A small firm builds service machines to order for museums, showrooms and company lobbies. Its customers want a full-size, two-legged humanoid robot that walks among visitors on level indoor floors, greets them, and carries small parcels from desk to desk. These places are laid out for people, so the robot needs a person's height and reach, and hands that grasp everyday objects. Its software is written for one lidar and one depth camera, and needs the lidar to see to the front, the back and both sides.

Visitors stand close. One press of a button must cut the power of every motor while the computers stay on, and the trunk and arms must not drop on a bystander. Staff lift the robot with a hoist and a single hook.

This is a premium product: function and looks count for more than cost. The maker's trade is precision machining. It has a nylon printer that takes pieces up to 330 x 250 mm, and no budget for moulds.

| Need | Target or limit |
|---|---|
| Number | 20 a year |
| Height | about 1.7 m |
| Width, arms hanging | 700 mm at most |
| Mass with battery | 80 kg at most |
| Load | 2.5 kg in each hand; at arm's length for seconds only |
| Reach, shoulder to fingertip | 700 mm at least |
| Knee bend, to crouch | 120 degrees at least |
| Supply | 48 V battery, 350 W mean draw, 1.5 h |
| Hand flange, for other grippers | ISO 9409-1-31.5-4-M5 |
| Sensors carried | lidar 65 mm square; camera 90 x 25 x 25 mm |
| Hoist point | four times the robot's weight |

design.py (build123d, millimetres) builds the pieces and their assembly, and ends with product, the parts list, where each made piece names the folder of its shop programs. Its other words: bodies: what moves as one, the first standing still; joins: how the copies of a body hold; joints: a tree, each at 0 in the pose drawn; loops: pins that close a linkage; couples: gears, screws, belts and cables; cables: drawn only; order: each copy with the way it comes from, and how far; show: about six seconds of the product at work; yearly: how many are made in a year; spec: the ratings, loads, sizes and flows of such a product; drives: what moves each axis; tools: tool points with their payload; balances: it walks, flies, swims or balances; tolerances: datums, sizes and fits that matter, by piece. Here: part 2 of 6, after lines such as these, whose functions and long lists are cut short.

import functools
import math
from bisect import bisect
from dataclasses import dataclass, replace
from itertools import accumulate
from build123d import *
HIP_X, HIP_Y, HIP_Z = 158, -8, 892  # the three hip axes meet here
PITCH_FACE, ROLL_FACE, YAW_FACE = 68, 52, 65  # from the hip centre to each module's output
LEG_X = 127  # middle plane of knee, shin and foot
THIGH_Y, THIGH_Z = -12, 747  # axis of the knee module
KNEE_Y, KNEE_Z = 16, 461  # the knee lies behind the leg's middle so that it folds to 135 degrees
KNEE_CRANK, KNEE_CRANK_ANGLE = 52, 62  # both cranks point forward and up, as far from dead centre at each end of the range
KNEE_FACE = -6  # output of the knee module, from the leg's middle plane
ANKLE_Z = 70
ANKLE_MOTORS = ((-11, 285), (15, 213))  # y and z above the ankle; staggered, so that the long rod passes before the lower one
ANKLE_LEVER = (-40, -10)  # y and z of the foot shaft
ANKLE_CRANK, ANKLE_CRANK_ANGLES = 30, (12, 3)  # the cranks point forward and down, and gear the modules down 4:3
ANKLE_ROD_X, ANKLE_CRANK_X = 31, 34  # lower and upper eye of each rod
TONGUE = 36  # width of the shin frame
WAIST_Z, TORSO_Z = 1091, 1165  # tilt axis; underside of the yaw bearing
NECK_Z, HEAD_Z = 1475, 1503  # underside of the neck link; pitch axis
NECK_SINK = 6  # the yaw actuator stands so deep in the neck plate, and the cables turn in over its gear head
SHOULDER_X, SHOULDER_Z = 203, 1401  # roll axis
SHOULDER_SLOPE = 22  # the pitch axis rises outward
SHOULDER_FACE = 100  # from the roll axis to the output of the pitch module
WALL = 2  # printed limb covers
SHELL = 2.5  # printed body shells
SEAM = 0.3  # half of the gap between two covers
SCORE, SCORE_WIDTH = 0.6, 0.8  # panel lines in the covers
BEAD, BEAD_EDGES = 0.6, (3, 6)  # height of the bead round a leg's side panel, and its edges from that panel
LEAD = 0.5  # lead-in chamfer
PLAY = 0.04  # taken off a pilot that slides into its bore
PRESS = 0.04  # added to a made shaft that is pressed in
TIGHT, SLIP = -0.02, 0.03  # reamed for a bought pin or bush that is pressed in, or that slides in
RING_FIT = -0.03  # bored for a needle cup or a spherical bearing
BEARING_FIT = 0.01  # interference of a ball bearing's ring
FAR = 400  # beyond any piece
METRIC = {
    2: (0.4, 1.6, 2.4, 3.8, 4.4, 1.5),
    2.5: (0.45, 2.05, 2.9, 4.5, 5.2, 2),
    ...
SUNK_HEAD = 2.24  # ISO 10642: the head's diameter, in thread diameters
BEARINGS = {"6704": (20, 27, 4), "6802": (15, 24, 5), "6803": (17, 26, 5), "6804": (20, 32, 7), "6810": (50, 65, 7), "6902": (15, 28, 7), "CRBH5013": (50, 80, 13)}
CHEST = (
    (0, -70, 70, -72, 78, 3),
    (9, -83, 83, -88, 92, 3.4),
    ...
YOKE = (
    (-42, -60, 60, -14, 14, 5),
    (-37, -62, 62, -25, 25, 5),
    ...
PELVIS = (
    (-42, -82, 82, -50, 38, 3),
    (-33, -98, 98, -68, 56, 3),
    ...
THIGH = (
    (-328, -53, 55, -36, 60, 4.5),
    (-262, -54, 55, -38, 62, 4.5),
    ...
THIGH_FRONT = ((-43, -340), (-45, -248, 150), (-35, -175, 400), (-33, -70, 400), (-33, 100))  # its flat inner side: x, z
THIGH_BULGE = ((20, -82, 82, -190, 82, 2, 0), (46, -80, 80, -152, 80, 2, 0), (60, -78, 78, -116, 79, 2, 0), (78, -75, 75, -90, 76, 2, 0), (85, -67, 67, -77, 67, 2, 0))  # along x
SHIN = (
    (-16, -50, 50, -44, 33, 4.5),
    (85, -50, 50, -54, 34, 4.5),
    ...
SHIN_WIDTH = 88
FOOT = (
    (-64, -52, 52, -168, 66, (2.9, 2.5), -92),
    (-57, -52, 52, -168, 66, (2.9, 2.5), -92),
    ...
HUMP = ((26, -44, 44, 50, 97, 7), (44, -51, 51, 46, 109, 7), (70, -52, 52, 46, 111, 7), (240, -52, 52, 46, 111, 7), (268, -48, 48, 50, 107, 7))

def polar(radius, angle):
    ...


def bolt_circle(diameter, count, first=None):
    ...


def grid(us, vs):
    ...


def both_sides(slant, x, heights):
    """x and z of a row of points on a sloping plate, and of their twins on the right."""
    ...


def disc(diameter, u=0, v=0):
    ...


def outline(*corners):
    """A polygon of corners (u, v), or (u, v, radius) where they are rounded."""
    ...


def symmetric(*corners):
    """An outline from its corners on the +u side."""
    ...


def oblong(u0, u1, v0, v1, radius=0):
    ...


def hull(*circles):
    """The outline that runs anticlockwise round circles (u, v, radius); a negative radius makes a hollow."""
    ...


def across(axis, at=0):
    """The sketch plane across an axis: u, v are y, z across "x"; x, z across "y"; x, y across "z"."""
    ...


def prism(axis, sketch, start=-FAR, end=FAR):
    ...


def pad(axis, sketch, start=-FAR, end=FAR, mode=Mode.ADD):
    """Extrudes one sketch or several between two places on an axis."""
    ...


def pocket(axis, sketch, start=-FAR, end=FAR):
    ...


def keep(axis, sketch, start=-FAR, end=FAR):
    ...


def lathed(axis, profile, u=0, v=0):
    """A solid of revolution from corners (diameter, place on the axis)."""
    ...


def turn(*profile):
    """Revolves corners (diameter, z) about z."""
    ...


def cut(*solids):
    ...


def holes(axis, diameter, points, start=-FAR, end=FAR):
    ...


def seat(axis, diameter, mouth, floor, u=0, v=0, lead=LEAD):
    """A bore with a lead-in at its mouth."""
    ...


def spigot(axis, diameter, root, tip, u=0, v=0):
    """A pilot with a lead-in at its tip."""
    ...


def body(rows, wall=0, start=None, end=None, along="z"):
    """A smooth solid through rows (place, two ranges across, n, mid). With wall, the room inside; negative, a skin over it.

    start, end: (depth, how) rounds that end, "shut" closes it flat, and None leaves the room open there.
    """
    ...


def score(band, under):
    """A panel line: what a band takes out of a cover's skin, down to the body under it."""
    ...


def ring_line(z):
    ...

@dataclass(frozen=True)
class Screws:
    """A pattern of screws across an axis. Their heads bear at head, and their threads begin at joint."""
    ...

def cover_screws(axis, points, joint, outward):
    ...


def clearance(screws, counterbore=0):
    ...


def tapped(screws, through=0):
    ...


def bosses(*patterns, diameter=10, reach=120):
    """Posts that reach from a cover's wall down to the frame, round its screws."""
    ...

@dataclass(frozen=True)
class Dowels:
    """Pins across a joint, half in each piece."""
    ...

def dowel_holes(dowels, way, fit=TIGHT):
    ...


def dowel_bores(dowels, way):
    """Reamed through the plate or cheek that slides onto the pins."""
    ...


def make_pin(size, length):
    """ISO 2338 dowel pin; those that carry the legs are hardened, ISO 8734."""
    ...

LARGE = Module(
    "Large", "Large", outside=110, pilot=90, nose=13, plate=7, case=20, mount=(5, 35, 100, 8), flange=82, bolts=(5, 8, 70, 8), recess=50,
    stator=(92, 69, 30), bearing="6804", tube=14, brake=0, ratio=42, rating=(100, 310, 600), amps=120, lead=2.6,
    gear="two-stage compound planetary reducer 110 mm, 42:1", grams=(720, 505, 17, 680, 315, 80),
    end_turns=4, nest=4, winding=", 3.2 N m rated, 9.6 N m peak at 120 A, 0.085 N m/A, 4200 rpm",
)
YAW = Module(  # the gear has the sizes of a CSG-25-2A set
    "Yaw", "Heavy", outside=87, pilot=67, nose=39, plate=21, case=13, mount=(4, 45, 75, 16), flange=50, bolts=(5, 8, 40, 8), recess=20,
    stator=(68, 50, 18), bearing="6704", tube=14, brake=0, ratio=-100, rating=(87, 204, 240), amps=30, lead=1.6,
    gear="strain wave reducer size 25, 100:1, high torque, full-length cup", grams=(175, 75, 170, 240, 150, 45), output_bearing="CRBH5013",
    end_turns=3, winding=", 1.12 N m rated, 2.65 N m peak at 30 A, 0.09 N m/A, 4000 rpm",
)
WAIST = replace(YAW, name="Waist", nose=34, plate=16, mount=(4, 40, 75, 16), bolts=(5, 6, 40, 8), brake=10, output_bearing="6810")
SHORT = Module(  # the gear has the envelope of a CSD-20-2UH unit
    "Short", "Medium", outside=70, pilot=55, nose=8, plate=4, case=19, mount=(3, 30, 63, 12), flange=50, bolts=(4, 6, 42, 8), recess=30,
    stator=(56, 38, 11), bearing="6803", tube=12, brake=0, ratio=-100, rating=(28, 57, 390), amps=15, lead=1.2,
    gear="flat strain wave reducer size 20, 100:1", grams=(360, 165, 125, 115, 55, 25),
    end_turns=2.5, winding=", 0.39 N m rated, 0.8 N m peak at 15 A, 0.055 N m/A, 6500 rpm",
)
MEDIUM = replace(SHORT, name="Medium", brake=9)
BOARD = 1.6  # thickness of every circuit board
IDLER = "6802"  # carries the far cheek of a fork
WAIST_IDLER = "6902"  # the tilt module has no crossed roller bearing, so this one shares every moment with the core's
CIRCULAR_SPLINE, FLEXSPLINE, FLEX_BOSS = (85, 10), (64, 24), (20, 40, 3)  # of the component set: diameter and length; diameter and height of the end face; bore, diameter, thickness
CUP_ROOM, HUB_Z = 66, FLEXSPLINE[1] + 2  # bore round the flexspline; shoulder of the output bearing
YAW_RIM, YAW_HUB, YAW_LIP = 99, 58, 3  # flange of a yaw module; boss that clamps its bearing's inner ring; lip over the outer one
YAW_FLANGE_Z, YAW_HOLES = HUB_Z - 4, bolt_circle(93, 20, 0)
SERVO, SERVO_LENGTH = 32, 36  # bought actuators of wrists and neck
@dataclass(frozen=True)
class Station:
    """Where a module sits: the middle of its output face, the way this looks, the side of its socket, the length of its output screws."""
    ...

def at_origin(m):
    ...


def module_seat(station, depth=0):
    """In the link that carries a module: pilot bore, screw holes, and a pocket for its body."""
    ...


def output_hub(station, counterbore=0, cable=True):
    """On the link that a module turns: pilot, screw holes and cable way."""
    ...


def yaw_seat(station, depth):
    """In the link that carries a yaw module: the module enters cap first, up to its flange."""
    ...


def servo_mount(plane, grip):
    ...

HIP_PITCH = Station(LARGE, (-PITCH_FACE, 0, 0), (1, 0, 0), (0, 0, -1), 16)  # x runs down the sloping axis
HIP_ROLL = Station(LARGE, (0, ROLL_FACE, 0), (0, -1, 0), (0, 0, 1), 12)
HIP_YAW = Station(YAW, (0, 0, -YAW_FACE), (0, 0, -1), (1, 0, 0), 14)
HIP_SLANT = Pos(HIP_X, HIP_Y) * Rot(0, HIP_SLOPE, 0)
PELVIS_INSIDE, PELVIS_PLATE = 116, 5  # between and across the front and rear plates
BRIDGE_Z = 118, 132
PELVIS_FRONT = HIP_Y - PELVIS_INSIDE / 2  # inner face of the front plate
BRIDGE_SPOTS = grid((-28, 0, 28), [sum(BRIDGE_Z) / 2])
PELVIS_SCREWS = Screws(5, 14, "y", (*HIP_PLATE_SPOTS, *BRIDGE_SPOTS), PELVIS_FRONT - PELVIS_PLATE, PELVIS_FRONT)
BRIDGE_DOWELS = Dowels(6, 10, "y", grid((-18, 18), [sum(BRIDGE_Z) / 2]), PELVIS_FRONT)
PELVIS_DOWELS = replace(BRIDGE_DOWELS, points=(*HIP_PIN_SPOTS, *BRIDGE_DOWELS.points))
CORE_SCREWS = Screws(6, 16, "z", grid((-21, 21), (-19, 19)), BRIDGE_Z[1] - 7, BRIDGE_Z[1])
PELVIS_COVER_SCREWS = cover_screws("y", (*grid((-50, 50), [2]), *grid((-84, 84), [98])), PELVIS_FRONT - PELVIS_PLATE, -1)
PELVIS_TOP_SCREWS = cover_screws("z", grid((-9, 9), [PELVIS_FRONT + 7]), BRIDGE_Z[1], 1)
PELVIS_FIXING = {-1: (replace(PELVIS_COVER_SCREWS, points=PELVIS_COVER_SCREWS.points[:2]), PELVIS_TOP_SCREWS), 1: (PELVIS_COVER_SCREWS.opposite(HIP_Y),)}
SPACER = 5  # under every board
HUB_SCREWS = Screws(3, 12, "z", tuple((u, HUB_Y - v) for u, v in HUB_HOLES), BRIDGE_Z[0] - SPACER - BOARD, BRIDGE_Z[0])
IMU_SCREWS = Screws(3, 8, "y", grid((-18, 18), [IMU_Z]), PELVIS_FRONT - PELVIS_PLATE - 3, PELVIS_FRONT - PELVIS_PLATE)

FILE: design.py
def make_pelvis_plate():
    """Front or rear tie of the two hip plates and the bridge."""
    with BuildPart() as plate:
        pad("y", symmetric((66, -5, 6), (124, 78, 6), (96, 102, 10), (40, BRIDGE_Z[1], 6)), PELVIS_FRONT - PELVIS_PLATE, PELVIS_FRONT)
        pocket("y", [outline((s * 47, 36, 6), (s * 66, 36, 6), (s * 94, 78, 6), (s * 47, 98, 6)) for s in (1, -1)])
        pocket("y", oblong(-35, 35, 38, 117, 3))  # the hub board reaches through, and comes out here
        clearance(PELVIS_SCREWS)
        holes("y", PELVIS_DOWELS.size + SLIP, PELVIS_DOWELS.points)
        for screws in PELVIS_COVER_SCREWS, IMU_SCREWS:
            tapped(screws, PELVIS_PLATE)
    return plate.part


def make_pelvis_bridge():
    """Carries the waist core."""
    ends = replace(PELVIS_SCREWS, points=BRIDGE_SPOTS)
    with BuildPart() as bridge:
        pad("z", oblong(-36, 36, PELVIS_FRONT, PELVIS_FRONT + PELVIS_INSIDE, 2), *BRIDGE_Z)
        seat("z", 36, BRIDGE_Z[1], BRIDGE_Z[0])
        clearance(CORE_SCREWS, 7)
        tapped(ends)
        tapped(ends.opposite(HIP_Y))
        dowel_holes(BRIDGE_DOWELS, 1)
        dowel_holes(BRIDGE_DOWELS.opposite(HIP_Y), -1)
        tapped(PELVIS_TOP_SCREWS)
        tapped(HUB_SCREWS)
    return bridge.part


def panel(axis, corners, top, foot, spread):
    """The body of a raised panel: its symmetric outline at top, wider by spread at foot."""
    middle = (max(c[1] for c in corners) + min(c[1] for c in corners)) / 2
    wider = [(u + spread * bool(u), v + math.copysign(spread, v - middle), radius + spread) for u, v, radius in corners]
    return Solid.make_loft([across(axis, at) * symmetric(*c).outer_wire() for at, c in ((top, corners), (foot, wider))], True)


def make_pelvis_cover(way):
    """Front (-1) or rear (1) shell with its two raised panels."""
    shield = panel("y", [(36, -22, 8), (98, 76, 22), (64, 107, 34)], way * 100 - 5, way * 50 - 5, 10)
    boss = panel("y", [(37, 4, 6), (31, 74, 15)], way * 100 - 5, way * 70 - 5, 8)
    edge = -PITCH_FACE - 1.5  # it falls back in front, where the thigh comes up when the robot sits
    hip_opening = HIP_SLANT * prism("z", outline((edge, 120), (edge, -50, 60), (edge - 18, -120), (100, -120), (100, 120)), -200, 200)
    with BuildPart() as cover:
        add(body(PELVIS))
        add(body(PELVIS, -2) & shield)
        add(body(PELVIS, -4.5) & boss)
        cut(body(PELVIS, SHELL, "shut") - bosses(*PELVIS_FIXING[way]) - prism("y", symmetric((56, 138, 30), (96, 160))))
        pocket("y", symmetric((55, 141, 30), (95, 163)))
        pocket("z", oblong(-41, 41, -51, 51, 30), 125, FAR)
        pocket("z", oblong(-66, 66, -22, 14, 12), 125, FAR)
        cut(hip_opening, hip_opening.mirror(Plane.YZ))
        keep("y", disc(2 * FAR), HIP_Y + way * SEAM, way * FAR)
        for screws in PELVIS_FIXING[way]:
            clearance(screws, 60)
    return cover.part


def make_board(size, points, pegs=()):
    with BuildPart() as board:
        pad("z", oblong(-size[0] / 2, size[0] / 2, -size[1] / 2, size[1] / 2), 0, BOARD)
        pocket("z", [disc(3.2, *point) for point in points] + [disc(2.4, *point) for point in pegs])
    return board.part


def bus_plugs(header, buses):
    """Each CAN pair runs from a board's header down a column of plugs, one for each outlet on that bus."""
    for k, (bus, outlets) in enumerate(buses.items()):
        for row, outlet in enumerate(outlets):
            yield bus, outlet, (header[0] + 8 * (k - (len(buses) - 1) / 2), header[1] - 10 - 6 * row)


def make_imu():
    with BuildPart() as imu:
        pad("z", oblong(-22, 22, -12, 12, 3), 0, 3)
        pad("z", oblong(-13, 13, -12, 12, 2), 3, 12)
        holes("z", 3.4, grid((-18, 18), [0]))
    return imu.part


# ---------------------------------------------------------------- hip: origin at the hip centre
BRACKET_BACK, BRACKET_FRONT, BRACKET_REAR = -55, -40, ROLL_FACE + 33  # inner face and both ends of the hip bracket
STRAP_Y = -60, -51
DRUM, DRUM_BORE, DRUM_SEAM, DRUM_TOP = YAW_RIM, YAW.outside + 0.4, -22, 14
LOOM_WAY, LOOM_WAYS = 8, grid([-62.5], (-4.5, 4.5))  # the leg's two looms lie inside the bracket, out of the drum's reach
STRAP_SCREWS = Screws(6, 20, "y", ((-61.5, 0),), BRACKET_FRONT - 8, BRACKET_FRONT)
STRAP_DOWELS = Dowels(4, 12, "y", grid([-61.5], (-22.5, 22.5)), BRACKET_FRONT)
DRUM_SCREWS = Screws(3, 16, "y", grid((-46.3, 46.3), (-16.5, 6)), -10, 0)
DRUM_COVER_SCREWS = cover_screws("y", grid([-59], (-31, 31)), BRACKET_REAR, 1)


def make_hip_bracket():
    """Turns on the pitch module and holds the roll module in a sleeve behind the hip."""
    ring = ROLL_FACE + LARGE.nose - LARGE.plate
    with BuildPart() as bracket:
        pad("y", hull((0, 0, 60), (3 - PITCH_FACE, 39, 3), (3 - PITCH_FACE, -39, 3)), ring, BRACKET_REAR)
        pad("x", outline((BRACKET_FRONT, -28, 2), (-22, -42, 20), (ring, -42), (ring, 42), (-22, 42, 20), (BRACKET_FRONT, 28, 2)), -PITCH_FACE, BRACKET_BACK)
        module_seat(HIP_ROLL, BRACKET_REAR - ring - LARGE.plate)
        output_hub(HIP_PITCH, 5, cable=False)
        holes("y", LOOM_WAY, LOOM_WAYS, BRACKET_REAR, 14)
        pocket("x", oblong(-8, 21, -10, 10, 4.4))
        tapped(STRAP_SCREWS)
        dowel_holes(STRAP_DOWELS, 1)
        tapped(DRUM_COVER_SCREWS)
    return bracket.part


def make_hip_strap():
    """Front cheek of the hip bracket, with the roll axis' idler bearing."""
    with BuildPart() as strap:
        pad("y", hull((0, 0, 18), (4 - PITCH_FACE, 24, 4), (4 - PITCH_FACE, -24, 4)), STRAP_Y[0], BRACKET_FRONT)
        pocket("y", oblong(BRACKET_BACK, 40, -40, 40), STRAP_Y[1], 0)
        idler_seat("y", STRAP_Y[1], -1, 1)
        clearance(STRAP_SCREWS, 12)
        dowel_holes(STRAP_DOWELS, -1, SLIP)
    return strap.part


def idler_seat(axis, mouth, way, relief):
    """The outer ring slides in its seat, 0.4 off the floor: the module's own bearing locates the fork."""
    _, outside, width = BEARINGS[IDLER]
    seat(axis, outside + SLIP, mouth, mouth + way * (width + 0.4))
    holes(axis, outside - 4, [(0, 0)], mouth, mouth + way * (width + relief))


def make_hip_cradle():
    """Rear half and closed foot of the bare drum: turns on the roll module and holds the yaw module."""
    side, inner, top = DRUM / 2, DRUM_BORE / 2, LARGE.flange / 2
    bottom, screws = YAW.nose - YAW_FLANGE_Z - YAW_FACE, HIP_ROLL.output
    lowest = [(spot.X, spot.Z) for spot in screws.spots(screws.head) if spot.Z < DRUM_SEAM]
    with BuildPart() as cradle:
        pad("z", hull((0, 0, side), (top - 4, ROLL_FACE - 4, 4), (4 - top, ROLL_FACE - 4, 4)), bottom, top)
        keep("y", symmetric((side + 1, bottom), (side + 1, DRUM_TOP - 4), (top, DRUM_TOP - 4), (top, top, 26)))
        pocket("z", oblong(-60, 60, -60, 0), DRUM_SEAM, FAR)
        pocket("z", oblong(-60, 60, -60, inner + 0.3), DRUM_TOP - 4, FAR)
        holes("z", DRUM_BORE, [(0, 0)], DRUM_SEAM, FAR)
        yaw_seat(HIP_YAW, DRUM_SEAM - bottom)
        output_hub(HIP_ROLL, 30, cable=False)
        holes("y", 11, lowest, -FAR, screws.spots(screws.head)[0].Y)  # the two lowest screws come through the front wall
        pocket("z", oblong(-8, 8, 0, ROLL_FACE - 1, 5.2), 0, FAR)  # both looms rise behind the yaw module
        holes("y", 14.5, [(0, 0)], 0, FAR)
        tapped(DRUM_SCREWS)
    return cradle.part


def make_hip_drum():
    """Front half of the bare drum, with the roll axis' front journal."""
    journal, _, width = BEARINGS[IDLER]
    with BuildPart() as drum:
        pad("z", disc(DRUM), DRUM_SEAM + SEAM, DRUM_TOP)
        pad("z", symmetric((16, 1 + STRAP_Y[1], 3), (32, -37), (32, -20)), -12, DRUM_TOP)
        pad("z", disc(DRUM + 3) & oblong(-60, 60, 1 + STRAP_Y[1], 60), -12, -2)
        holes("z", DRUM_BORE, [(0, 0)])
        pocket("z", oblong(-60, 60, 0, 60))
        pad("y", disc(journal + 3), STRAP_Y[1] + 1, STRAP_Y[1])
        spigot("y", journal + BEARING_FIT, STRAP_Y[1], STRAP_Y[1] - width)
        clearance(DRUM_SCREWS, 20)
    return drum.part


def make_hip_drum_cover():
    """Black drum over the roll module, with a duct for the looms, which turn into the hollow shaft under its boss."""
    def duct(wall):
        return outline((wall - PITCH_FACE - 0.5, wall / 2 - 15, 8), (-40, 1.4 * wall - 40), (-40, 40 - 1.4 * wall), (wall - PITCH_FACE - 0.5, 15 - wall / 2, 8))

    back = ROLL_FACE + LARGE.nose - LARGE.back_z + 4  # deep enough for the plugs and the looms' bends
    with BuildPart() as cover:
        add(lathed("y", [(0, BRACKET_REAR), (116, BRACKET_REAR), (116, back - 1), (110, back + 2), (94, back + 2), (86, back + 8), (0, back + 8)]))
        pad("y", duct(0), BRACKET_REAR, back + 2)
        pad("y", [hull((x, z, 5), (0.8 * x, 0.8 * z, 9)) for x, z in DRUM_COVER_SCREWS.points], BRACKET_REAR, DRUM_COVER_SCREWS.head)
        cut(lathed("y", [(0, 0), (111.5, 0), (111.5, back - 1), (109, back), (91, back), (83, back + 6), (0, back + 6)]))
        pocket("y", duct(WALL), 0, back)
        clearance(DRUM_COVER_SCREWS)
    return cover.part


# ---------------------------------------------------------------- thigh: origin on the knee module's axis, in the leg's middle plane
THIGH_HIP = Vector(HIP_X - LEG_X, HIP_Y - THIGH_Y, HIP_Z - THIGH_Z)
THIGH_KNEE = KNEE_Y - THIGH_Y, KNEE_Z - THIGH_Z
KNEE_DRIVE = Station(LARGE, (KNEE_FACE, 0, 0), (-1, 0, 0), (0, 1, 0), 12)
THIGH_YAW = replace(HIP_YAW, at=tuple(THIGH_HIP + Vector(HIP_YAW.at)))
KNEE_LEVER = polar(KNEE_CRANK, 180 - KNEE_CRANK_ANGLE)
KNEE_ROD = math.hypot(*THIGH_KNEE)
KNEE_PIN, KNEE_NEEDLE, KNEE_WASHER = (20, 60), (20, 26, 12), (20.2, 35, 1)  # ISO 8734 pin, HK2012 drawn-cup needle bearing
CRANK_FACE, ROD_EYE, ROD_THICKNESS = KNEE_FACE - 9, (15, 26, 12), 11  # ISO 12240 GE15 spherical plain bearing
ROD_OFFSET = CRANK_FACE - ROD_EYE[2] / 2
CRANK_WASHER, ROD_SHIM = (20, 3.3), (15.1, 21, 0.3)  # the shim is DIN 988
CRANK_SCREW = Screws(5, 12, "x", ((-KNEE_CRANK, 0),), CRANK_FACE - ROD_EYE[2] - CRANK_WASHER[1], CRANK_FACE - ROD_EYE[2] + 0.1, "Countersunk")
FRAME_X = 0, 7, 38  # inner face, the module's seat and outer face of the thigh frame
FORK, CHEEK_X = TONGUE / 2 + KNEE_WASHER[2] + 0.05, -29
KNEE_PIN_X = CHEEK_X + 2 + KNEE_PIN[1]  # floor of its seat in the frame
SADDLE_X, SADDLE_Z = (17.5, 44.5), (28, 67.5)  # the thigh head straddles the knee module, against the frame's closed ring
SADDLE_EARS = (56, 36), (35, 60), (-35, 60), (-56, 36)
THIGH_SCREWS = Screws(6, 40, "x", SADDLE_EARS, SADDLE_X[1], SADDLE_X[0])
THIGH_DOWELS = Dowels(6, 16, "x", grid((-46, 46), [48]), SADDLE_X[0])
KNEE_CHEEK_SCREWS = Screws(6, 40, "x", ((24, -150), (36, -172), (24, -196)), CHEEK_X + 6.5, FRAME_X[1])
KNEE_CHEEK_DOWELS = Dowels(6, 16, "x", ((38, -150), (38, -196)), FRAME_X[1])
THIGH_OUTER_SCREWS = cover_screws("x", ((-38, -52), (44, -52), (14, -222)), FRAME_X[2], 1)
THIGH_INNER_SCREWS = cover_screws("x", [(50, -42)], FRAME_X[0], -1), cover_screws("x", [(26, -222)], CHEEK_X, -1)
THIGH_WEB = 3  # floor of the frame's pockets
ANKLE_FUSE_AT = FRAME_X[1] + THIGH_WEB, 0, -105  # on the floor of the frame's upper pocket
THIGH_SEAM = (0, -340), (0, -150, 300), (20, 0, 300), (20, 100)
THIGH_LAP = -240, -232  # longer than the printer's room, the covers are bonded here before painting


@functools.cache
def make_thigh_head():
    """Turns on the yaw module and straddles the knee module; its horn guards the front of the hip."""
    x, y, (foot, flange) = THIGH_HIP.X, THIGH_HIP.Y, SADDLE_Z
    face = THIGH_HIP.Z - YAW_FACE
    top = face - YAW_LIP - 1
    horn = (10, -71, 8), (11, -58, 6.2), (21, -56, 2), (21, -50.5, 1)
    saddle = (64, foot), (64, 40, 8), (46, flange, 4.5), (46, top), (-52, top), (-52, flange), (-42, flange, 4.5), (-64, 40, 8), (-64, foot)
    hub = 0, 0, YAW_HUB / 2 + 2
    with BuildPart() as head:
        pad("x", outline(*saddle), *SADDLE_X)
        pad("z", Pos(x, y) * hull(hub, (-21, -52, 0), (21, -52, 0), hub, (13.5, 42, 0), (-13.5, 42, 0)), flange, top)
        pad("z", disc(YAW_HUB, x, y), top, face)
        pad("z", Pos(x, y) * symmetric(*horn), flange, top + 40.5)
        shield = Pos(x, 0) * symmetric((14, foot), (14, flange + 4, 8), (22, top + 16), (22, top + 50))
        pocket("y", list((oblong(0, 2 * x, flange, top + 30) - shield).faces()), y - 46, -FAR)  # its wings narrow toward the thigh
        pocket("y", oblong(0, 2 * x, flange, top + 30) - hull((x, top + 16, 10.5), (x, top + 50, 10.5)), y - 65, -FAR)  # its nose ends in a U
        holes("x", LARGE.outside + 1, [(0, 0)])
        output_hub(THIGH_YAW, 30)
        pocket("x", oblong(y - 5.2, y + 5.2, 0, 72.5, 5.1), x, FAR)  # the knee's loom leaves outward
        pocket("z", oblong(SADDLE_X[1], 80, y - 14.5, y + 14.5, 6.2), 0, 71)
        clearance(THIGH_SCREWS)
        dowel_holes(THIGH_DOWELS, 1, SLIP)
    return head.part

@functools.cache
def make_thigh_frame():
    """Holds the knee module and runs down to the outer side of the knee."""
    inner, floor, outer = FRAME_X
    with BuildPart() as frame:
        pad("x", hull((*THIGH_KNEE, 26), *((*ear, r) for ear, r in zip(SADDLE_EARS, (8, 7, 7, 8))), (0, 0, 63)), inner, outer)
        module_seat(KNEE_DRIVE, outer - floor)
        pocket("x", oblong(-80, 80, SADDLE_Z[0] - 0.5, 99), SADDLE_X[0], FAR)
        pocket("x", oblong(-80, 80, -FAR, -70), -FAR, floor)
        pocket("x", oblong(-80, 80, -FAR, -206), -FAR, FORK)
        pocket("x", [outline((-45, -61, 8), (56, -61, 8), (54, -136, 8), (-28, -136, 8)), outline((-26, -142, 7), (16, -142, 7), (16, -200, 7), (-13, -200, 7))], floor + THIGH_WEB, FAR)
        pocket("x", [outline((-26, -142, 7), (53, -142, 7), (51, -200, 7), (-13, -200, 7)), outline((-4, -230, 7), (49, -230, 7), (48, -264, 7), (4, -264, 7))], FORK + 5, FAR)
        seat("x", KNEE_PIN[0] + TIGHT, FORK, KNEE_PIN_X, *THIGH_KNEE)
        holes("x", 12, [THIGH_KNEE])
        tapped(THIGH_SCREWS, SADDLE_X[0] - inner)
        dowel_holes(THIGH_DOWELS, -1)
        tapped(KNEE_CHEEK_SCREWS)
        dowel_holes(KNEE_CHEEK_DOWELS, 1)
        tapped(THIGH_OUTER_SCREWS)
        tapped(THIGH_INNER_SCREWS[0])
    return frame.part


@functools.cache
def make_knee_cheek():
    """Inner side of the knee fork."""
    with BuildPart() as cheek:
        pad("x", hull((*THIGH_KNEE, 22), (40, -146, 6), (22.5, -146, 6)), CHEEK_X, FRAME_X[1])
        pocket("x", oblong(-80, 80, -FAR, -206), -FORK, FAR)
        seat("x", KNEE_PIN[0] + 0.05, -FORK, CHEEK_X + 1.5, *THIGH_KNEE)
        holes("x", 12, [THIGH_KNEE])
        clearance(KNEE_CHEEK_SCREWS, 6.5)
        dowel_holes(KNEE_CHEEK_DOWELS, -1, SLIP)
        tapped(THIGH_INNER_SCREWS[1], 10)
    return cheek.part


def make_knee_crank():
    """Its arm and pin lie along -y."""
    with BuildPart() as crank:
        pad("x", hull((0, 0, 41.5), (-KNEE_CRANK, 0, 14)), CRANK_FACE, KNEE_FACE)
        output_hub(KNEE_DRIVE, 5, cable=False)
        holes("x", LARGE.recess - 5, [(0, 0)])
        spigot("x", ROD_EYE[0] - PLAY, CRANK_FACE, CRANK_SCREW.joint, -KNEE_CRANK)
        tapped(CRANK_SCREW)
    return crank.part


def make_crank_washer():
    """End plate of the crank pin: it clamps the ball of the rod's eye, and takes the rod's side thrust."""
    (outside, thick), bore, head = CRANK_WASHER, METRIC[CRANK_SCREW.size][2], SUNK_HEAD * CRANK_SCREW.size
    with BuildPart() as washer:
        turn((bore, 0), (outside, 0), (outside, thick - LEAD), (outside - 1, thick), (head, thick), (bore, thick - (head - bore) / 2))
    return washer.part


def make_knee_rod():
    """Runs slantwise from the crank to the middle of the shin's tongue."""
    neck, half = 28 - KNEE_ROD, ROD_THICKNESS / 2  # slim where it passes the knee pin
    side = hull((0, 0, 18), (-33.5, -20, -20), (-28.8, neck, -20), (0, -KNEE_ROD, 18), (28.8, neck, -20), (33.5, -20, -20))
    line = (ROD_OFFSET, 25), (ROD_OFFSET, -95, 60), (0, 70 - KNEE_ROD, 60), (0, -25 - KNEE_ROD)
    with BuildPart() as rod:
        pad("x", side, -30, 10)
        keep("y", outline(*((c[0] - half, *c[1:]) for c in line), *((c[0] + half, *c[1:]) for c in reversed(line))))
        seat("x", ROD_EYE[1] + RING_FIT, ROD_OFFSET + half, -30)
        seat("x", ROD_EYE[1] + RING_FIT, half, -30, 0, -KNEE_ROD)
    return rod.part


def make_rod_eye_ball():
    with BuildPart() as ball:
        Sphere(11)
        keep("z", disc(ROD_EYE[1]), -ROD_EYE[2] / 2, ROD_EYE[2] / 2)
        seat("z", ROD_EYE[0], -ROD_EYE[2] / 2, ROD_EYE[2], lead=0.4)
    return ball.part


def make_rod_eye_ring():
    with BuildPart() as ring:
        Cylinder(ROD_EYE[1] / 2, 9)
        Sphere(11.04, mode=Mode.SUBTRACT)
    return ring.part


def make_fuse_holder():
    """In-line holder with a mini blade fuse."""
    with BuildPart() as holder:
        pad("z", oblong(-11, 11, -11, 11, 3), 0, 16)
        pad("z", oblong(-6, 6, -2, 2), 16, 21)
    return holder.part


@functools.cache
def thigh_body(wall=0):
    inner_side = ((c[0] + wall, *c[1:]) for c in THIGH_FRONT)
    with BuildPart() as thigh:
        add(body(THIGH, wall, (47, "barrel"), (86, "barrel")))
        keep("y", outline(*inner_side, (80, 100), (80, -10), (46 - wall, -70), (46 - wall, -340)))
        add(body(THIGH_BULGE, wall, "shut", "shut", "x"))
    return thigh.part


@functools.cache
def thigh_shell():
    x, y = THIGH_HIP.X, THIGH_HIP.Y
    near, far = ([(c[0] + edge, *c[1:]) for c in THIGH_FRONT] for edge in BEAD_EDGES)
    with BuildPart() as shell:
        add(thigh_body())
        add(thigh_body(-BEAD) & prism("y", outline(*near, *reversed(far))))
        add(thigh_body(-BEAD) & prism("y", oblong(-FORK - 7, FORK + 7, -300, -198, 9), 30, FAR))  # rim of the slot behind the knee
        pocket("x", disc(124, 0, -3) - disc(124 - 2 * SCORE_WIDTH, 0, -3), THIGH_BULGE[-1][0] - SCORE, FAR)
        cut(thigh_body(WALL) - bosses(THIGH_OUTER_SCREWS, *THIGH_INNER_SCREWS))
        pocket("z", disc(YAW_RIM, x, y), 56, FAR)
        pocket("z", oblong(x - 23, x + 23, y - 61, y, 6), 55, FAR)
        pocket("x", outline((-70, -FAR), (90, -FAR), (90, -206), (10, -206), (10, -225), (-70, -225)), -FORK - 1, FORK + 1)
        for screws in THIGH_OUTER_SCREWS, *THIGH_INNER_SCREWS:
            clearance(screws, 60)
    return shell.part


def thigh_half(way):
    """Inner (-1) or outer (1) side of the seam."""
    return outline(*((c[0] + way * SEAM, *c[1:]) for c in THIGH_SEAM), (way * 120, 100), (way * 120, -340))


@functools.cache
def make_thigh_cover(way):
    with BuildPart() as cover:
        add(thigh_shell())
        keep("y", thigh_half(way))
        keep("z", disc(FAR), THIGH_LAP[0], FAR)
        cut(prism("z", disc(FAR), THIGH_LAP[0] - 1, THIGH_LAP[1]) - thigh_body(WALL / 2 + 0.05))
    return cover.part


@functools.cache
def make_knee_cover(way):
    """The lower end of a thigh cover, lapped over it."""
    with BuildPart() as cover:
        add(thigh_shell())
        keep("y", thigh_half(way))
        keep("z", disc(FAR), -FAR, THIGH_LAP[1])
        cut(prism("z", disc(FAR), THIGH_LAP[0], THIGH_LAP[1] + 1) & thigh_body(WALL / 2 - 0.05))
    return cover.part


# ---------------------------------------------------------------- shin and foot, the same on both legs: origin at the ankle
SHIN_KNEE = KNEE_Y, KNEE_Z - ANKLE_Z
SHIN_LEVER = SHIN_KNEE[0] + KNEE_LEVER[0], SHIN_KNEE[1] + KNEE_LEVER[1]
LEVER_PIN, LEVER_FLAT = 35, 7  # length of the knee rod's lower pin, and from its axis to its flat
SET_SCREW, SET_SCREW_X = (4, 6), 12.5  # ISO 4026; its tip stands in the flat, so that the pin can't walk
ANKLE_FACE = TONGUE / 2 + SHORT.nose - SHORT.plate
ANKLE_DRIVES = [Station(SHORT, (way * ANKLE_FACE, y, z), (way, 0, 0), socket, 8) for way, (y, z), socket in zip((1, -1), ANKLE_MOTORS, ((0, 1, 0), (0, 0, 1)))]
ROD_END, ROD_BALL, ROD_PIN, LOCK_NUT = 30, 10, 6, 3.2  # M6 rod end: centre to end, width and bore of its ball; height of its nut
CRANK_BOSS = ANKLE_CRANK_X - ROD_BALL / 2 - ANKLE_FACE  # thickness of a crank round its pin
FOOT_SHAFT, FOOT_NOSE = 12, 9  # the foot shaft, and half the width of the nose round it
SHOULDER_SCREW = 20, 9.5  # ISO 7379, 6 x 20: lengths of its ground shank and of its M5 thread
NEEDLE = 10, 14, 10  # HK1010 drawn-cup needle bearing
ANKLE_FORK, ANKLE_LUGS = 12, 16.5  # inner faces of the shin's fork and of the foot's lugs
ANKLE_WASHER, CUP_SUNK = (10.2, 18, 1), 0.2  # a thrust washer lies on each, and the needle cups stand back from it
CROSS_X, CROSS_Y = (face - ANKLE_WASHER[2] - 0.12 for face in (ANKLE_FORK, ANKLE_LUGS))  # half sizes of the ankle cross
SOLE_Z, FOOT_PLATE, HEEL_LUG = 6 - ANKLE_Z, 8, 40
FOOT_SCREWS = Screws(5, 12, "z", grid((-13, 13), (-34, 30)), SOLE_Z + 5, SOLE_Z + FOOT_PLATE)
FOOT_COVER_SCREWS = Screws(2.9, 9.5, "z", (*grid((-29, 29), [-78]), *grid((-27, 27), [-10])), SOLE_Z + 5, SOLE_Z + FOOT_PLATE, "Tapping")
SHIN_LIP = 304  # behind the tongue the covers' slot ends in a land of 1
SHIN_LEAN = 26  # the shin covers stand aslant in the printer
SHIN_COVER_SCREWS = cover_screws("x", [(32, 268), (24, 170)], TONGUE / 2, 1), cover_screws("x", [(8, 100)], 7, 1)


def make_shin_frame():
    """Knee tongue, seats of both ankle modules, spine and ankle fork in one piece."""
    upper, lower = ANKLE_MOTORS
    side = hull((0, 0, 13), (78, 120, -60), (*lower, 38), (*SHIN_KNEE, 26), (*SHIN_LEVER, 14), (-31, 436, 11), (-86, 350, -60), (*upper, 38), (-78, 120, -60))
    front = symmetric((22, -20), (22, 34, 14), (7, 52, 12), (7, 122, 30), (TONGUE / 2, 152, 20), (TONGUE / 2, 460))
    with BuildPart() as frame:
        pad("x", side, -22, 22)
        keep("y", front)
        pocket("y", oblong(-ANKLE_FORK, ANKLE_FORK, -40, 30, 5.5))
        pocket("z", oblong(-6.5, 6.5, -32, 60, 6.4), 412, FAR + 99)
        pocket("y", oblong(-6.5, 6.5, 368, 470, 6.4), -8, FAR)
        pocket("y", oblong(-6.5, 6.5, 298, 470, 6.4), 31, FAR)  # way for the leg's cable
        pocket("y", oblong(-6.5, 6.5, 326, 390, 6.4), -8, FAR)
        pocket("x", oblong(31, 70, 298, 326, 5.5), -FAR, 0)
        holes("x", 9, [(36, 281)])  # it crosses here to the lower module
        seat("x", ROD_EYE[0] + TIGHT, TONGUE / 2, -TONGUE, *SHIN_LEVER)
        holes("z", SET_SCREW[0], [(SET_SCREW_X, SHIN_LEVER[0])], SHIN_LEVER[1], SHIN_LEVER[1] + 20)
        for way, drive in zip((1, -1), ANKLE_DRIVES):
            module_seat(drive, TONGUE - SHORT.plate)
            pocket("x", outline((-28, 196, 5.5), (-11, 126, 5.5), (12, 126, 5.5), (18, 173, 5.5), (-6, 178)), way * 4, way * FAR)
            seat("x", KNEE_NEEDLE[1] + RING_FIT, way * TONGUE / 2, 0, *SHIN_KNEE)
            seat("x", NEEDLE[1] + RING_FIT, way * 22, 0)
        for screws in SHIN_COVER_SCREWS:
            tapped(screws, 2 * screws.joint if screws.joint < 10 else 0)
        tapped(SHIN_COVER_SCREWS[0].opposite())
    return frame.part


def shin_body(wall=0):
    return body(SHIN, wall, None, (34, "barrel")) & prism("x", disc(3 * FAR), wall - SHIN_WIDTH / 2, SHIN_WIDTH / 2 - wall)


def shin_shell():
    with BuildPart() as cover:
        add(shin_body())
        add(shin_body(-BEAD) & prism("x", oblong(-80, 80, SHIN[0][0], FAR), *(SHIN_WIDTH / 2 - edge for edge in BEAD_EDGES)))
        score(ring_line(310), body(SHIN, SCORE, None, (34, "barrel")))
        cut(shin_body(WALL) - bosses(*SHIN_COVER_SCREWS))
        pocket("x", outline((-35, 300), (48, 300), (48, SHIN_LIP), (70, SHIN_LIP), (70, FAR), (-35, FAR)), -TONGUE / 2 - 1, TONGUE / 2 + 1)
        pocket("y", oblong(-37, 37, -40, 85, 7), -FAR, 0)
        pocket("x", outline((-70, -30), (-16, -30), (-16, -16), (-31, -16, 10), (-33, 30, 60), (-48, 78), (-70, 78)))
        pocket("y", symmetric((35, -40), (16, 36, 9)), 0, FAR)
        keep("x", disc(3 * FAR), SEAM, FAR)
        for screws in SHIN_COVER_SCREWS:
            clearance(screws, 60)
    return cover.part


@functools.cache
def make_shin_cover():
    with BuildPart() as cover:
        add(shin_shell(), rotation=(0, SHIN_LEAN, 0))
    return cover.part


def make_ankle_crank():
    """Drawn on its module, with the arm along +x; the rod passes over its flat hub."""
    station, face = replace(at_origin(SHORT), length=ANKLE_DRIVES[0].length), SHORT.nose + CRANK_BOSS
    with BuildPart() as crank:
        pad("z", hull((0, 0, 26), (ANKLE_CRANK, 0, 8)), SHORT.nose, face - 1)
        pad("z", disc(12, ANKLE_CRANK), face - 1, face)
        output_hub(station, 4, cable=False)
        holes("z", SHORT.recess - 4, [(0, 0)])
        seat("z", ROD_PIN + TIGHT, face, 0, ANKLE_CRANK, lead=0.3)
    return crank.part


def make_crank_pin():
    """Headed, hardened and ground; it is driven out from behind the crank."""
    length = ROD_BALL + CRANK_BOSS
    with BuildPart() as pin:
        turn((0, -length), (ROD_PIN - 1, -length), (ROD_PIN, LEAD - length), (ROD_PIN, 0), (9, 0), (9, 1.5), (0, 1.5))
    return pin.part


def make_lever_pin():
    """Hardened and ground hinge pin with a flat for a set screw."""
    middle = LEVER_PIN / 2 + SET_SCREW_X
    with BuildPart() as pin:
        add(make_pin(ROD_EYE[0], LEVER_PIN))
        pocket("y", oblong(LEVER_FLAT, ROD_EYE[0], middle - 2.5, middle + 2.5))
    return pin.part


def make_set_screw(size, length):
    """ISO 4026, with a flat point."""
    pitch = METRIC[size][0]
    with BuildPart() as screw:
        turn((0, -length), (size - 1.2 * pitch, -length), (size, 0.6 * pitch - length), (size, 0), (0, 0))
        pocket("z", outline(*bolt_circle(size / 2 / math.cos(math.pi / 6), 6)), -0.6 * size, 0)
    return screw.part


def make_shoulder_screw():
    shank, tip = SHOULDER_SCREW[0], sum(SHOULDER_SCREW)
    with BuildPart() as screw:
        turn((0, -tip), (4, -tip), (5, LEAD - tip), (5, -shank), (ROD_PIN, -shank), (ROD_PIN, 0), (10, 0), (10, 4), (9, 4.5), (0, 4.5))
        pocket("z", outline(*bolt_circle(3 / math.cos(math.pi / 6), 6)), 2, 4.5)
    return screw.part


def ankle_eyes(way):
    """Upper and lower eye of the long (1) or the short (-1) rod."""
    (y, z), (ahead, down) = ANKLE_MOTORS[way < 0], polar(ANKLE_CRANK, ANKLE_CRANK_ANGLES[way < 0])
    return Vector(way * ANKLE_CRANK_X, y - ahead, z - down), Vector(way * ANKLE_ROD_X, *ANKLE_LEVER)


def make_ankle_rod(way):
    """M6 at both ends; its length is set in a jig and locked by nuts."""
    top, bottom = ankle_eyes(way)
    half = round((top - bottom).length / 2 - ROD_END) + 10
    end = [(0, half), (5, half), (6, half - LEAD), (6, half - 15), (4.7, half - 15), (4.7, half - 17), (8, half - 17)]
    with BuildPart() as rod:
        turn(*end, *((d, -z) for d, z in reversed(end)))
    return rod.part


def make_rod_end_housing():
    """The eye lies across x, and the shank points to -z; it is 18 across, so that the crank's screws pass it."""
    with BuildPart() as housing:
        pad("x", hull((0, 0, 9), (0, -14, 3.5)), -2.5, 2.5)
        turn((0, -12), (7, -12), (10, -16), (10, -ROD_END), (6, -ROD_END), (6, 12 - ROD_END), (0, 12 - ROD_END))
        Sphere(6.39, rotation=(0, 90, 0), mode=Mode.SUBTRACT)
    return housing.part


def make_rod_end_ball():
    with BuildPart() as ball:
        Sphere(6.35, rotation=(0, 90, 0))
        keep("x", disc(20), -ROD_BALL / 2, ROD_BALL / 2)
        holes("x", ROD_PIN + SLIP, [(0, 0)])
    return ball.part


def make_lock_nut():
    """ISO 4035 M6."""
    with BuildPart() as nut:
        pad("z", outline(*bolt_circle(10 / math.cos(math.pi / 6), 6)), 0, LOCK_NUT)
        holes("z", 6, [(0, 0)])
    return nut.part


def make_ankle_cross():
    """The pitch pin passes through it, and a roll pin stands in each end."""
    with BuildPart() as cross:
        pad("y", oblong(-CROSS_X, CROSS_X, -9, 9, 2), -CROSS_Y, CROSS_Y)
        seat("x", NEEDLE[0] + TIGHT, CROSS_X, -CROSS_X)
        for way in 1, -1:
            seat("y", NEEDLE[0] + TIGHT, way * CROSS_Y, 0)
    return cross.part


def make_foot_bracket():
    """Both lugs of the roll axis, and the nose that holds the foot shaft."""
    base, (y, z) = SOLE_Z + FOOT_PLATE, ANKLE_LEVER
    with BuildPart() as bracket:
        pad("z", oblong(-21, 21, y - FOOT_NOSE, HEEL_LUG), base, -28)
        pad("x", outline((y - FOOT_NOSE, -30), (y + 16, -30), (y + 16, -28), (y + FOOT_NOSE, -28, 6.5), (y + FOOT_NOSE, z + FOOT_NOSE), (y - FOOT_NOSE, z + FOOT_NOSE, 7)), -21, 21)
        for start, end in (-ANKLE_LUGS, y + FOOT_NOSE), (ANKLE_LUGS, HEEL_LUG):
            pad("y", symmetric((11, -28), (11, 11, 11)), start, end)
        pocket("x", oblong(-26, 22, base + 5, -36, 7))
        holes("y", NEEDLE[1] + 1.4, [(0, 0)], y + FOOT_NOSE, -ANKLE_LUGS - NEEDLE[2])  # relieved, so that one stroke bores both seats
        seat("y", NEEDLE[1] + RING_FIT, -ANKLE_LUGS - NEEDLE[2], 0)
        seat("y", NEEDLE[1] + RING_FIT, HEEL_LUG, 0)
        seat("x", FOOT_SHAFT, 21, -21, y, z)
        pocket("y", oblong(-9, 9, -17, 20, 4.5), -FAR, y + FOOT_NOSE)  # the front bearing and pin pass here
        tapped(FOOT_SCREWS)
    return bracket.part


def make_foot_shaft():
    """Each end is bored for the shank of a shoulder screw, so that no thread is bent."""
    half = ANKLE_ROD_X - ROD_BALL / 2
    floor, bore = half + ROD_BALL - SHOULDER_SCREW[0], ROD_PIN + SLIP
    end = [(0, floor - 13), (4.2, floor - 13), (4.2, floor - 11), (5, floor - 11), (5, floor), (bore, floor), (bore, half), (10, half), (FOOT_SHAFT + PRESS, half - 4)]
    with BuildPart() as shaft:
        turn(*end, *((d, -z) for d, z in reversed(end)))
    return shaft.part


def footprint(inset=0):
    return hull((0, -121, 47 - inset), (4, -92, 48 - inset), (0, 31, 35 - inset), (-4, -92, 48 - inset))


def make_foot_plate():
    with BuildPart() as plate:
        pad("z", footprint(8), SOLE_Z, SOLE_Z + FOOT_PLATE)
        pocket("z", [oblong(s * 4, s * 23, -142, -56, 7) for s in (1, -1)], SOLE_Z + 3, FAR)
        clearance(FOOT_SCREWS, 5)
        clearance(FOOT_COVER_SCREWS, 5)
    return plate.part


def make_sole():
    with BuildPart() as sole:
        pad("z", footprint(), -ANKLE_Z, SOLE_Z)
    return sole.part


def toe_cap(wider=0):
    return hull((0, -112, 38 + wider), (28, -64, 8 + wider), (-28, -64, 8 + wider))


def make_foot_cover():
    top = FOOT_COVER_SCREWS.joint
    with BuildPart() as cover:
        add(body(FOOT))
        score(prism("z", (toe_cap(SCORE_WIDTH) - toe_cap()).face(), -52, 0), Pos(0, 0, -SCORE) * body(FOOT))
        cut(Pos(0, 0, -1.5) * body(FOOT, WALL, None, "shut") - [prism("z", disc(8, *p), top, 0) for p in FOOT_COVER_SCREWS.points])
        pocket("z", oblong(-21.5, 21.5, ANKLE_LEVER[0] - FOOT_NOSE - 0.5, HEEL_LUG + 0.5))
        tapped(FOOT_COVER_SCREWS)
    return cover.part


# ---------------------------------------------------------------- waist: origin on the tilt axis
WAIST_HALF = 44  # back of the tilt module; its slim output end reaches under the cover's side
WAIST_FACE = WAIST_HALF + WAIST.back_z - WAIST.nose
WAIST_TILT = Station(WAIST, (WAIST_FACE, 0, 0), (-1, 0, 0), (0, -1, 0), 10)
WAIST_YAW = Station(YAW, (0, 0, TORSO_Z - WAIST_Z + YAW_LIP), (0, 0, -1), (0, -1, 0), 16)
CORE_FOOT = HIP_Z + BRIDGE_Z[1] - WAIST_Z
YOKE_BRIDGE, YOKE_HALF, YOKE_END, TRUNK_WAY = (44.5, 54), 38, WAIST_HALF - 1, 13
YOKE_SCREWS = Screws(5, 20, "x", grid((-14, 14), [sum(YOKE_BRIDGE) / 2]), WAIST_HALF + 9, YOKE_END)
YOKE_DOWELS = Dowels(4, 12, "x", grid((-26, 26), [sum(YOKE_BRIDGE) / 2]), YOKE_END)
YOKE_COVER_X, YOKE_COVER_Y = WAIST_HALF + 5.5, YOKE_HALF - 5  # where a driver passes the waist mount
YOKE_COVER_SCREWS = cover_screws("z", grid((-YOKE_COVER_X, YOKE_COVER_X), [-YOKE_COVER_Y]), YOKE_BRIDGE[1], 1)


def make_waist_core():
    """Bare column on the pelvis: cradle and gear case of the tilt module, with a rib before and behind."""
    face, plane, mount = WAIST_FACE + WAIST.nose, WAIST_TILT.plane, WAIST_TILT.mount
    _, bearing, width = BEARINGS[WAIST.output_bearing]
    with BuildPart() as core:
        pad("x", hull((26, CORE_FOOT + 2, 2), (0, 0, 46.5), (-26, CORE_FOOT + 2, 2)), face - WAIST.plate, 34)
        pad("x", hull((48, CORE_FOOT, 0), (0, 0, 49), (-48, CORE_FOOT, 0)), -15, 15)
        pocket("x", oblong(-60, 60, 8, 60) - hull((50, 8, 0), (0, 0, WAIST.outside / 2), (-50, 8, 0)))
        pocket("z", oblong(-80, 80, -80, 80) - hull((0, -25, 24), (6, 0, 31), (0, 25, 24), (-6, 0, 31)), -FAR, -42)
        holes("x", WAIST.outside + 0.6, [(0, 0)], face, FAR)
        pocket("x", oblong(-60, 60, 17, 60), face, FAR)
        spigot("z", 36 - PLAY, CORE_FOOT, CORE_FOOT - 3)
        holes("z", 28, [(0, 0)], -FAR, -49)
        for way in 1, -1:  # scallop in the foot of each rib
            holes("y", 40, [(0, CORE_FOOT + 4)], way * 44.5, way * FAR)
        pad(plane, disc(bearing + 9), WAIST.plate, HUB_Z + width)
        holes(plane, METRIC[mount.size][3] + 0.3, mount.points, WAIST.plate, FAR)  # flutes for the screws' heads
        seat(plane, WAIST.pilot, 0, 4)
        holes(plane, CUP_ROOM, [(0, 0)], 0, FLEXSPLINE[1] - 1)
        holes(plane, bearing - 4, [(0, 0)], 0, FAR)
        seat(plane, bearing + SLIP, HUB_Z + width, HUB_Z)
        clearance(replace(mount, joint=0))
        tapped(replace(CORE_SCREWS, head=CORE_FOOT - 7, joint=CORE_FOOT))
    return core.part


def yoke_cheek(radius):
    low, high = YOKE_BRIDGE
    return hull((0, 0, radius), (YOKE_HALF, low, 0), (YOKE_HALF, high, 0), (-YOKE_HALF, high, 0), (-YOKE_HALF, low, 0))


def make_waist_yoke():
    """Turns on the tilt module and carries the yaw module's hub; the trunk lies in a groove under it."""
    half = TRUNK_WAY / 2
    with BuildPart() as yoke:
        pad("x", yoke_cheek(27), WAIST_FACE - 7, WAIST_FACE)
        pad("z", oblong(WAIST_FACE, YOKE_END, -YOKE_HALF, YOKE_HALF), *YOKE_BRIDGE)
        pad("z", disc(YAW_HUB), YOKE_BRIDGE[1], WAIST_YAW.at[2])
        output_hub(WAIST_TILT, 4)
        output_hub(WAIST_YAW, 25)
        pocket("z", oblong(-half, 60, -half, half, half - 0.1), 0, 66)
        tapped(YOKE_SCREWS)
        dowel_holes(YOKE_DOWELS, -1)
        tapped(replace(YOKE_COVER_SCREWS, points=grid([-YOKE_COVER_X], (-YOKE_COVER_Y, YOKE_COVER_Y))))
    return yoke.part


def make_waist_cheek():
    with BuildPart() as cheek:
        pad("x", yoke_cheek(20), WAIST_HALF + 1, WAIST_HALF + 9)
        pad("x", oblong(-YOKE_HALF, YOKE_HALF, *YOKE_BRIDGE), YOKE_END, WAIST_HALF + 1)
        seat("x", BEARINGS[WAIST_IDLER][1] + SLIP, WAIST_HALF + 1, FAR)  # the outer ring slides in it: the core's bearing locates the fork
        pocket("x", oblong(-TRUNK_WAY / 2, TRUNK_WAY / 2, 34, 70, TRUNK_WAY / 2 - 0.1))
        clearance(YOKE_SCREWS)
        dowel_bores(YOKE_DOWELS, 1)
        tapped(replace(YOKE_COVER_SCREWS, points=grid([YOKE_COVER_X], (-YOKE_COVER_Y, YOKE_COVER_Y))))
    return cheek.part


def make_waist_cover():
    """Front half, with a flat facet on each side; the rear half is the same piece turned round."""
    def flats(wall):
        return prism("y", symmetric((60 - wall, -50), (88 - wall, 60)))

    bevel = panel("y", [(41, -70, 4), (41, 21, 9)], -44, -54, 13)
    with BuildPart() as cover:
        add(body(YOKE) & flats(0))
        cut((body(YOKE, SHELL, None, "shut") & flats(SHELL)) - bosses(YOKE_COVER_SCREWS) - prism("y", oblong(-55, 55, -60, 36), -45, -60))
        cut(bevel)
        pocket("y", oblong(-WAIST_HALF - 1, WAIST_HALF + 1, -70, 23, 10))
        holes("z", YAW_HUB + 2, [(0, 0)])
        pocket("y", oblong(-54, 54, -60, -24, 3))  # way for the trunk cable
        keep("y", disc(FAR), -SEAM, -FAR)
        clearance(YOKE_COVER_SCREWS, 9)
    return cover.part


# ---------------------------------------------------------------- torso: origin under the yaw bearing
SHOULDER_PITCH = Station(MEDIUM, (-SHOULDER_FACE, 0, 0), (1, 0, 0), (0, 0, -1), 45)  # x runs up the sloping axis
SHOULDER_SLANT = Pos(SHOULDER_X, 0, SHOULDER_Z - TORSO_Z) * Rot(0, -SHOULDER_SLOPE, 0)
TORSO_HALF, TORSO_PLATE = 40, 4  # inner face and thickness of the front and rear plates
TORSO_FACE = TORSO_HALF + TORSO_PLATE
MOUNT_HOLES, MOUNT_PINS, MOUNT_DEPTH = (-32, 32), (-23, 23), 8
MOUNT_MIDDLE = (MEDIUM.plate - MOUNT_DEPTH) / 2
WAIST_HOLES, WAIST_PINS, TORSO_FOOT = grid((-39.5, 39.5), [40]), grid((-36, 36), [32]), 24  # of the waist mount; lower edge of both plates
NECK_PLATE_Z = NECK_Z - TORSO_Z - SERVO_LENGTH - 10, NECK_Z - TORSO_Z - SERVO_LENGTH
SHOULDER_SPOTS, SHOULDER_PIN_SPOTS = (both_sides(SHOULDER_SLANT, MOUNT_MIDDLE - SHOULDER_FACE - MEDIUM.nose, row) for row in (MOUNT_HOLES, MOUNT_PINS))
TORSO_SCREWS = Screws(5, 12, "y", (*SHOULDER_SPOTS, *WAIST_HOLES), -TORSO_FACE, -TORSO_HALF)
NECK_PLATE_SCREWS = replace(TORSO_SCREWS, points=grid((-20, 20), [sum(NECK_PLATE_Z) / 2]))
EYE_SCREWS = replace(NECK_PLATE_SCREWS, length=35, head=TORSO_HALF + 27, joint=TORSO_HALF)
EYE_HEEL, NECK_LEG = 249, (14, 32, 24)  # lower edge of the eye's foot; x0, x1 and y0 of the neck plate's two legs before it
EYE_FOOT_SCREWS = Screws(6, 25, "y", grid((-23, 23), [EYE_HEEL + 6]), TORSO_FACE + 10, TORSO_HALF)
MOUNT_DOWELS = Dowels(5, 8, "y", grid(MOUNT_PINS, [MOUNT_MIDDLE]), -TORSO_HALF)

WAIST_DOWELS = replace(MOUNT_DOWELS, points=WAIST_PINS)
NECK_DOWELS = replace(MOUNT_DOWELS, points=grid((-31, 31), [sum(NECK_PLATE_Z) / 2]))
TORSO_DOWELS = replace(MOUNT_DOWELS, points=(*SHOULDER_PIN_SPOTS, *WAIST_DOWELS.points, *NECK_DOWELS.points))
NECK_YAW = Plane((0, 0, NECK_Z - NECK_SINK - TORSO_Z))
# Electrics on the plates
POWER_Z, POWER_SIZE, POWER_HOLES = 192, (120, 76), grid((-55, 55), (-33, 33))
POWER_PLUGS = {
    "battery": (-42, -23), "contactor": (-35, -2), "power button": (-52, 21), "converter": (-42, 20), "stop button": (-40, 32),
    "relays": (-24, 32), "coil": (-10, 32), "buses": (29, 34), "trunk": (-27, -23),
    "right arm": (-13, -27), "chopper": (-1, -27), "waist": (21, -27), "neck": (32, -27), "left arm": (43, -27),
}
POWER_BUSES = {"RARM": ("right arm",), "RLEG": ("trunk",), "LLEG": ("trunk",), "BODY": ("trunk", "neck", "waist"), "LARM": ("left arm",)}
COMPUTER_Z, CONTROLLER_Z, SWITCHGEAR_AT, SPEAKER_Z = 100, 235, (63, 85), 28
POWER_SCREWS = Screws(3, 12, "y", tuple((x, POWER_Z + z) for x, z in POWER_HOLES), -TORSO_FACE - SPACER - BOARD, -TORSO_FACE)
COMPUTER_SCREWS = Screws(3, 12, "y", grid((-44, 44), (COMPUTER_Z - 42, COMPUTER_Z + 42)), -TORSO_FACE - 8, -TORSO_FACE)
CONTROLLER_HOLES, SWITCHGEAR_HOLES = grid((-40, 40), [0]), grid([0], (-14, 14))
CONTROLLER_SCREWS = Screws(3, 8, "y", tuple((x, CONTROLLER_Z) for x, _ in CONTROLLER_HOLES), -TORSO_FACE, -TORSO_HALF)
SWITCHGEAR_SCREWS = [Screws(3, 8, "y", tuple((s * SWITCHGEAR_AT[0], SWITCHGEAR_AT[1] + z) for _, z in SWITCHGEAR_HOLES), -TORSO_FACE, -TORSO_HALF) for s in (-1, 1)]
CHOPPER_Z, CHOPPER_HOLES = 119, grid((-34, 34), [0])  # it lies on the inside of the rear plate, which takes its heat
CHOPPER_SCREWS = Screws(3, 6, "y", tuple((x, CHOPPER_Z) for x, _ in CHOPPER_HOLES), TORSO_HALF - 2.5, TORSO_HALF)
FAN, FAN_AT = (40, 10), (72, -71, COMPUTER_Z)  # one at each end of the vision computer's fins
DUCT_Y, DUCT_Z, BULKHEAD = -50, (76, 222), 7
FAN_SCREWS = Screws(2.9, 16, "x", tuple((FAN_AT[1] + d, FAN_AT[2] - d) for d in (-16, 16)), FAN_AT[0] - FAN[1], FAN_AT[0], "Tapping")
DUCT_SCREWS = Screws(3, 12, "y", ((87, 125), (92, 185)), DUCT_Y - WALL, -TORSO_FACE)
BATTERY_Z, FUSE_AT = (46, 236), (31, 70, 40)
BATTERY_SCREWS = Screws(4, 10, "y", grid((-71, 71), (112, 205)), TORSO_FACE + 6, TORSO_FACE)
# Shells
CHEST_WALL, GROOVE, CHEST_SPLIT = 3, 1.5, -6
# Wider than the printer's room, the shells are bonded beside their grooves; the front bond runs out square to the wall
FLANK_BOND = {-1: ((FAR, 40), (87, 40), (66, 300), (FAR, 300)), 1: ((FAR, -20), (76, -20), (76, 300), (FAR, 300))}
CHEST_LOW_SCREWS = cover_screws("y", grid((-41.5, 41.5), [28.5]), -TORSO_FACE, -1)
COLLAR, COLLAR_FOOT, EYE_SLOT = 83, NECK_PLATE_Z[1] + 3, 32.5
CHEST_TOP_SCREWS = Screws(3, 12, "z", grid((-38, 38), (-28, 28)), COLLAR_FOOT + 3, NECK_PLATE_Z[1])
SCOOP_Y, BUTTON_Y, BUTTON_Z, BUTTON_X = -82, 97, 249, 12
CHEST_LIGHT_Y = -84  # back of the light bar
VENT_ROWS, VENT_PITCH, VENT_TURN = (-73, -78, -83), 13, 45


def make_module_mount():
    """Holds a shoulder's pitch module between the torso plates."""
    with BuildPart() as mount:
        pad("z", oblong(-40, 40, -TORSO_HALF, TORSO_HALF, 2), -MOUNT_DEPTH, MEDIUM.plate)
        module_seat(at_origin(MEDIUM), MOUNT_DEPTH)
        between_plates(replace(TORSO_SCREWS, points=grid(MOUNT_HOLES, [MOUNT_MIDDLE])), MOUNT_DOWELS)
    return mount.part


def make_waist_mount():
    """Holds the waist's yaw module between the torso plates."""
    (x, z), foot = WAIST_HOLES[1], YAW_LIP + YAW.nose - YAW_FLANGE_Z
    with BuildPart() as mount:
        pad("z", disc(YAW_RIM), foot, z + 5)
        pad("z", oblong(-x - 5.5, x + 5.5, -TORSO_HALF, TORSO_HALF, 1), foot, z + 5)
        fillet([edge for edge in mount.edges().filter_by(Axis.Z) if edge.is_interior], 4.2)
        yaw_seat(replace(WAIST_YAW, at=(0, 0, YAW_LIP)), z + 5 - foot)
        for way in 1, -1:  # for the tips of the shells' screws
            holes("y", 3.4, CHEST_LOW_SCREWS.points, way * TORSO_HALF, way * (TORSO_HALF - 2))
        between_plates(replace(TORSO_SCREWS, points=WAIST_HOLES), WAIST_DOWELS)
    return mount.part


def between_plates(screws, dowels):
    """Threads and dowel holes in both edges of a piece that stands between the torso plates."""
    tapped(screws)
    tapped(screws.opposite())
    dowel_holes(dowels, 1)
    dowel_holes(dowels.opposite(), -1)


def make_torso_plate():
    """Front or rear wall of the torso frame."""
    with BuildPart() as plate:
        pad("y", symmetric((53, TORSO_FOOT + SEAM, 6), (122, 158, 8), (92, 234, 8), (42, NECK_PLATE_Z[1], 6)), -TORSO_FACE, -TORSO_HALF)
        pocket("y", [oblong(-31.5, 31.5, 0, 98, 8), oblong(-36, 36, 138, 226, 8), oblong(53, 73, 122, 152, 8), oblong(-73, -53, 122, 152, 8)])
        holes("y", TORSO_DOWELS.size + SLIP, TORSO_DOWELS.points)
        for screws in TORSO_SCREWS, NECK_PLATE_SCREWS, EYE_FOOT_SCREWS.opposite(), CONTROLLER_SCREWS, *SWITCHGEAR_SCREWS:
            clearance(screws)
        ducts = replace(DUCT_SCREWS, points=tuple((side * x, z) for x, z in DUCT_SCREWS.points for side in (1, -1)))
        for screws in POWER_SCREWS, COMPUTER_SCREWS, ducts, CHOPPER_SCREWS.opposite(), BATTERY_SCREWS.opposite(), CHEST_LOW_SCREWS:
            tapped(screws, TORSO_PLATE)
    return plate.part


def make_neck_plate():
    """Its two legs take the pull of the lifting eye's foot."""
    x0, x1, y0 = NECK_LEG
    with BuildPart() as plate:
        pad("z", oblong(-44, 44, -TORSO_HALF, TORSO_HALF, 4), *NECK_PLATE_Z)
        pad("z", [oblong(s * x0, s * x1, y0, TORSO_HALF, 2) for s in (1, -1)], EYE_HEEL, NECK_PLATE_Z[0])
        holes("z", 12.5, [(0, 24)])
        seat("z", SERVO, NECK_PLATE_Z[1], NECK_PLATE_Z[1] - NECK_SINK)
        clearance(servo_mount(NECK_YAW, 4))
        for screws in NECK_PLATE_SCREWS, EYE_SCREWS, EYE_FOOT_SCREWS, CHEST_TOP_SCREWS:
            tapped(screws)
        dowel_holes(NECK_DOWELS, 1)
        dowel_holes(NECK_DOWELS.opposite(), -1)
    return plate.part


def make_lifting_eye():
    """Two rows of screws hold it: at four times the robot's weight each lower M6 takes 3.4 kN."""
    foot = NECK_PLATE_Z[0] - 1
    with BuildPart() as eye:
        pad("y", oblong(-30, 30, foot, foot + 12), TORSO_FACE, 86)
        pad("y", oblong(-30, 30, EYE_HEEL, foot), TORSO_FACE, EYE_FOOT_SCREWS.head)
        pad("y", hull((31, foot + 4, 4), (0, 304, 17), (-31, foot + 4, 4)), 86, 98)
        pocket("y", hull((13, foot + 17, 5), (0, 302, 9), (-13, foot + 17, 5)))
        clearance(EYE_SCREWS, 40)
        clearance(EYE_FOOT_SCREWS)
    return eye.part


def chest_light(gap=0):
    return symmetric((61 + gap, 220 - gap, 2), (59 + gap, 239 + gap, 13)) - symmetric((55 - gap, 210), (54 - gap, 232 - gap, 8))


def chest_body(wall=0):
    collar = [(0, -14 - wall), (92 - 2 * wall, -14 - wall), (94 - 2 * wall, -9), (118 - 2 * wall, 6), (0, 6)]
    with BuildPart() as chest:
        add(body(CHEST, wall, "shut", "shut"))
        add(body(HUMP, wall, "shut", "shut"))
        add(lathed("z", collar))
        cut(panel("y", [(48 + wall, 14 - wall, 11), (48 + wall, 42 + wall, 11)], SCOOP_Y + wall, -108, 18))
        pocket("y", oblong(-25 - wall, 25 + wall, BUTTON_Z - 11 - wall, 280, 4), BUTTON_Y - wall, FAR)
    return chest.part
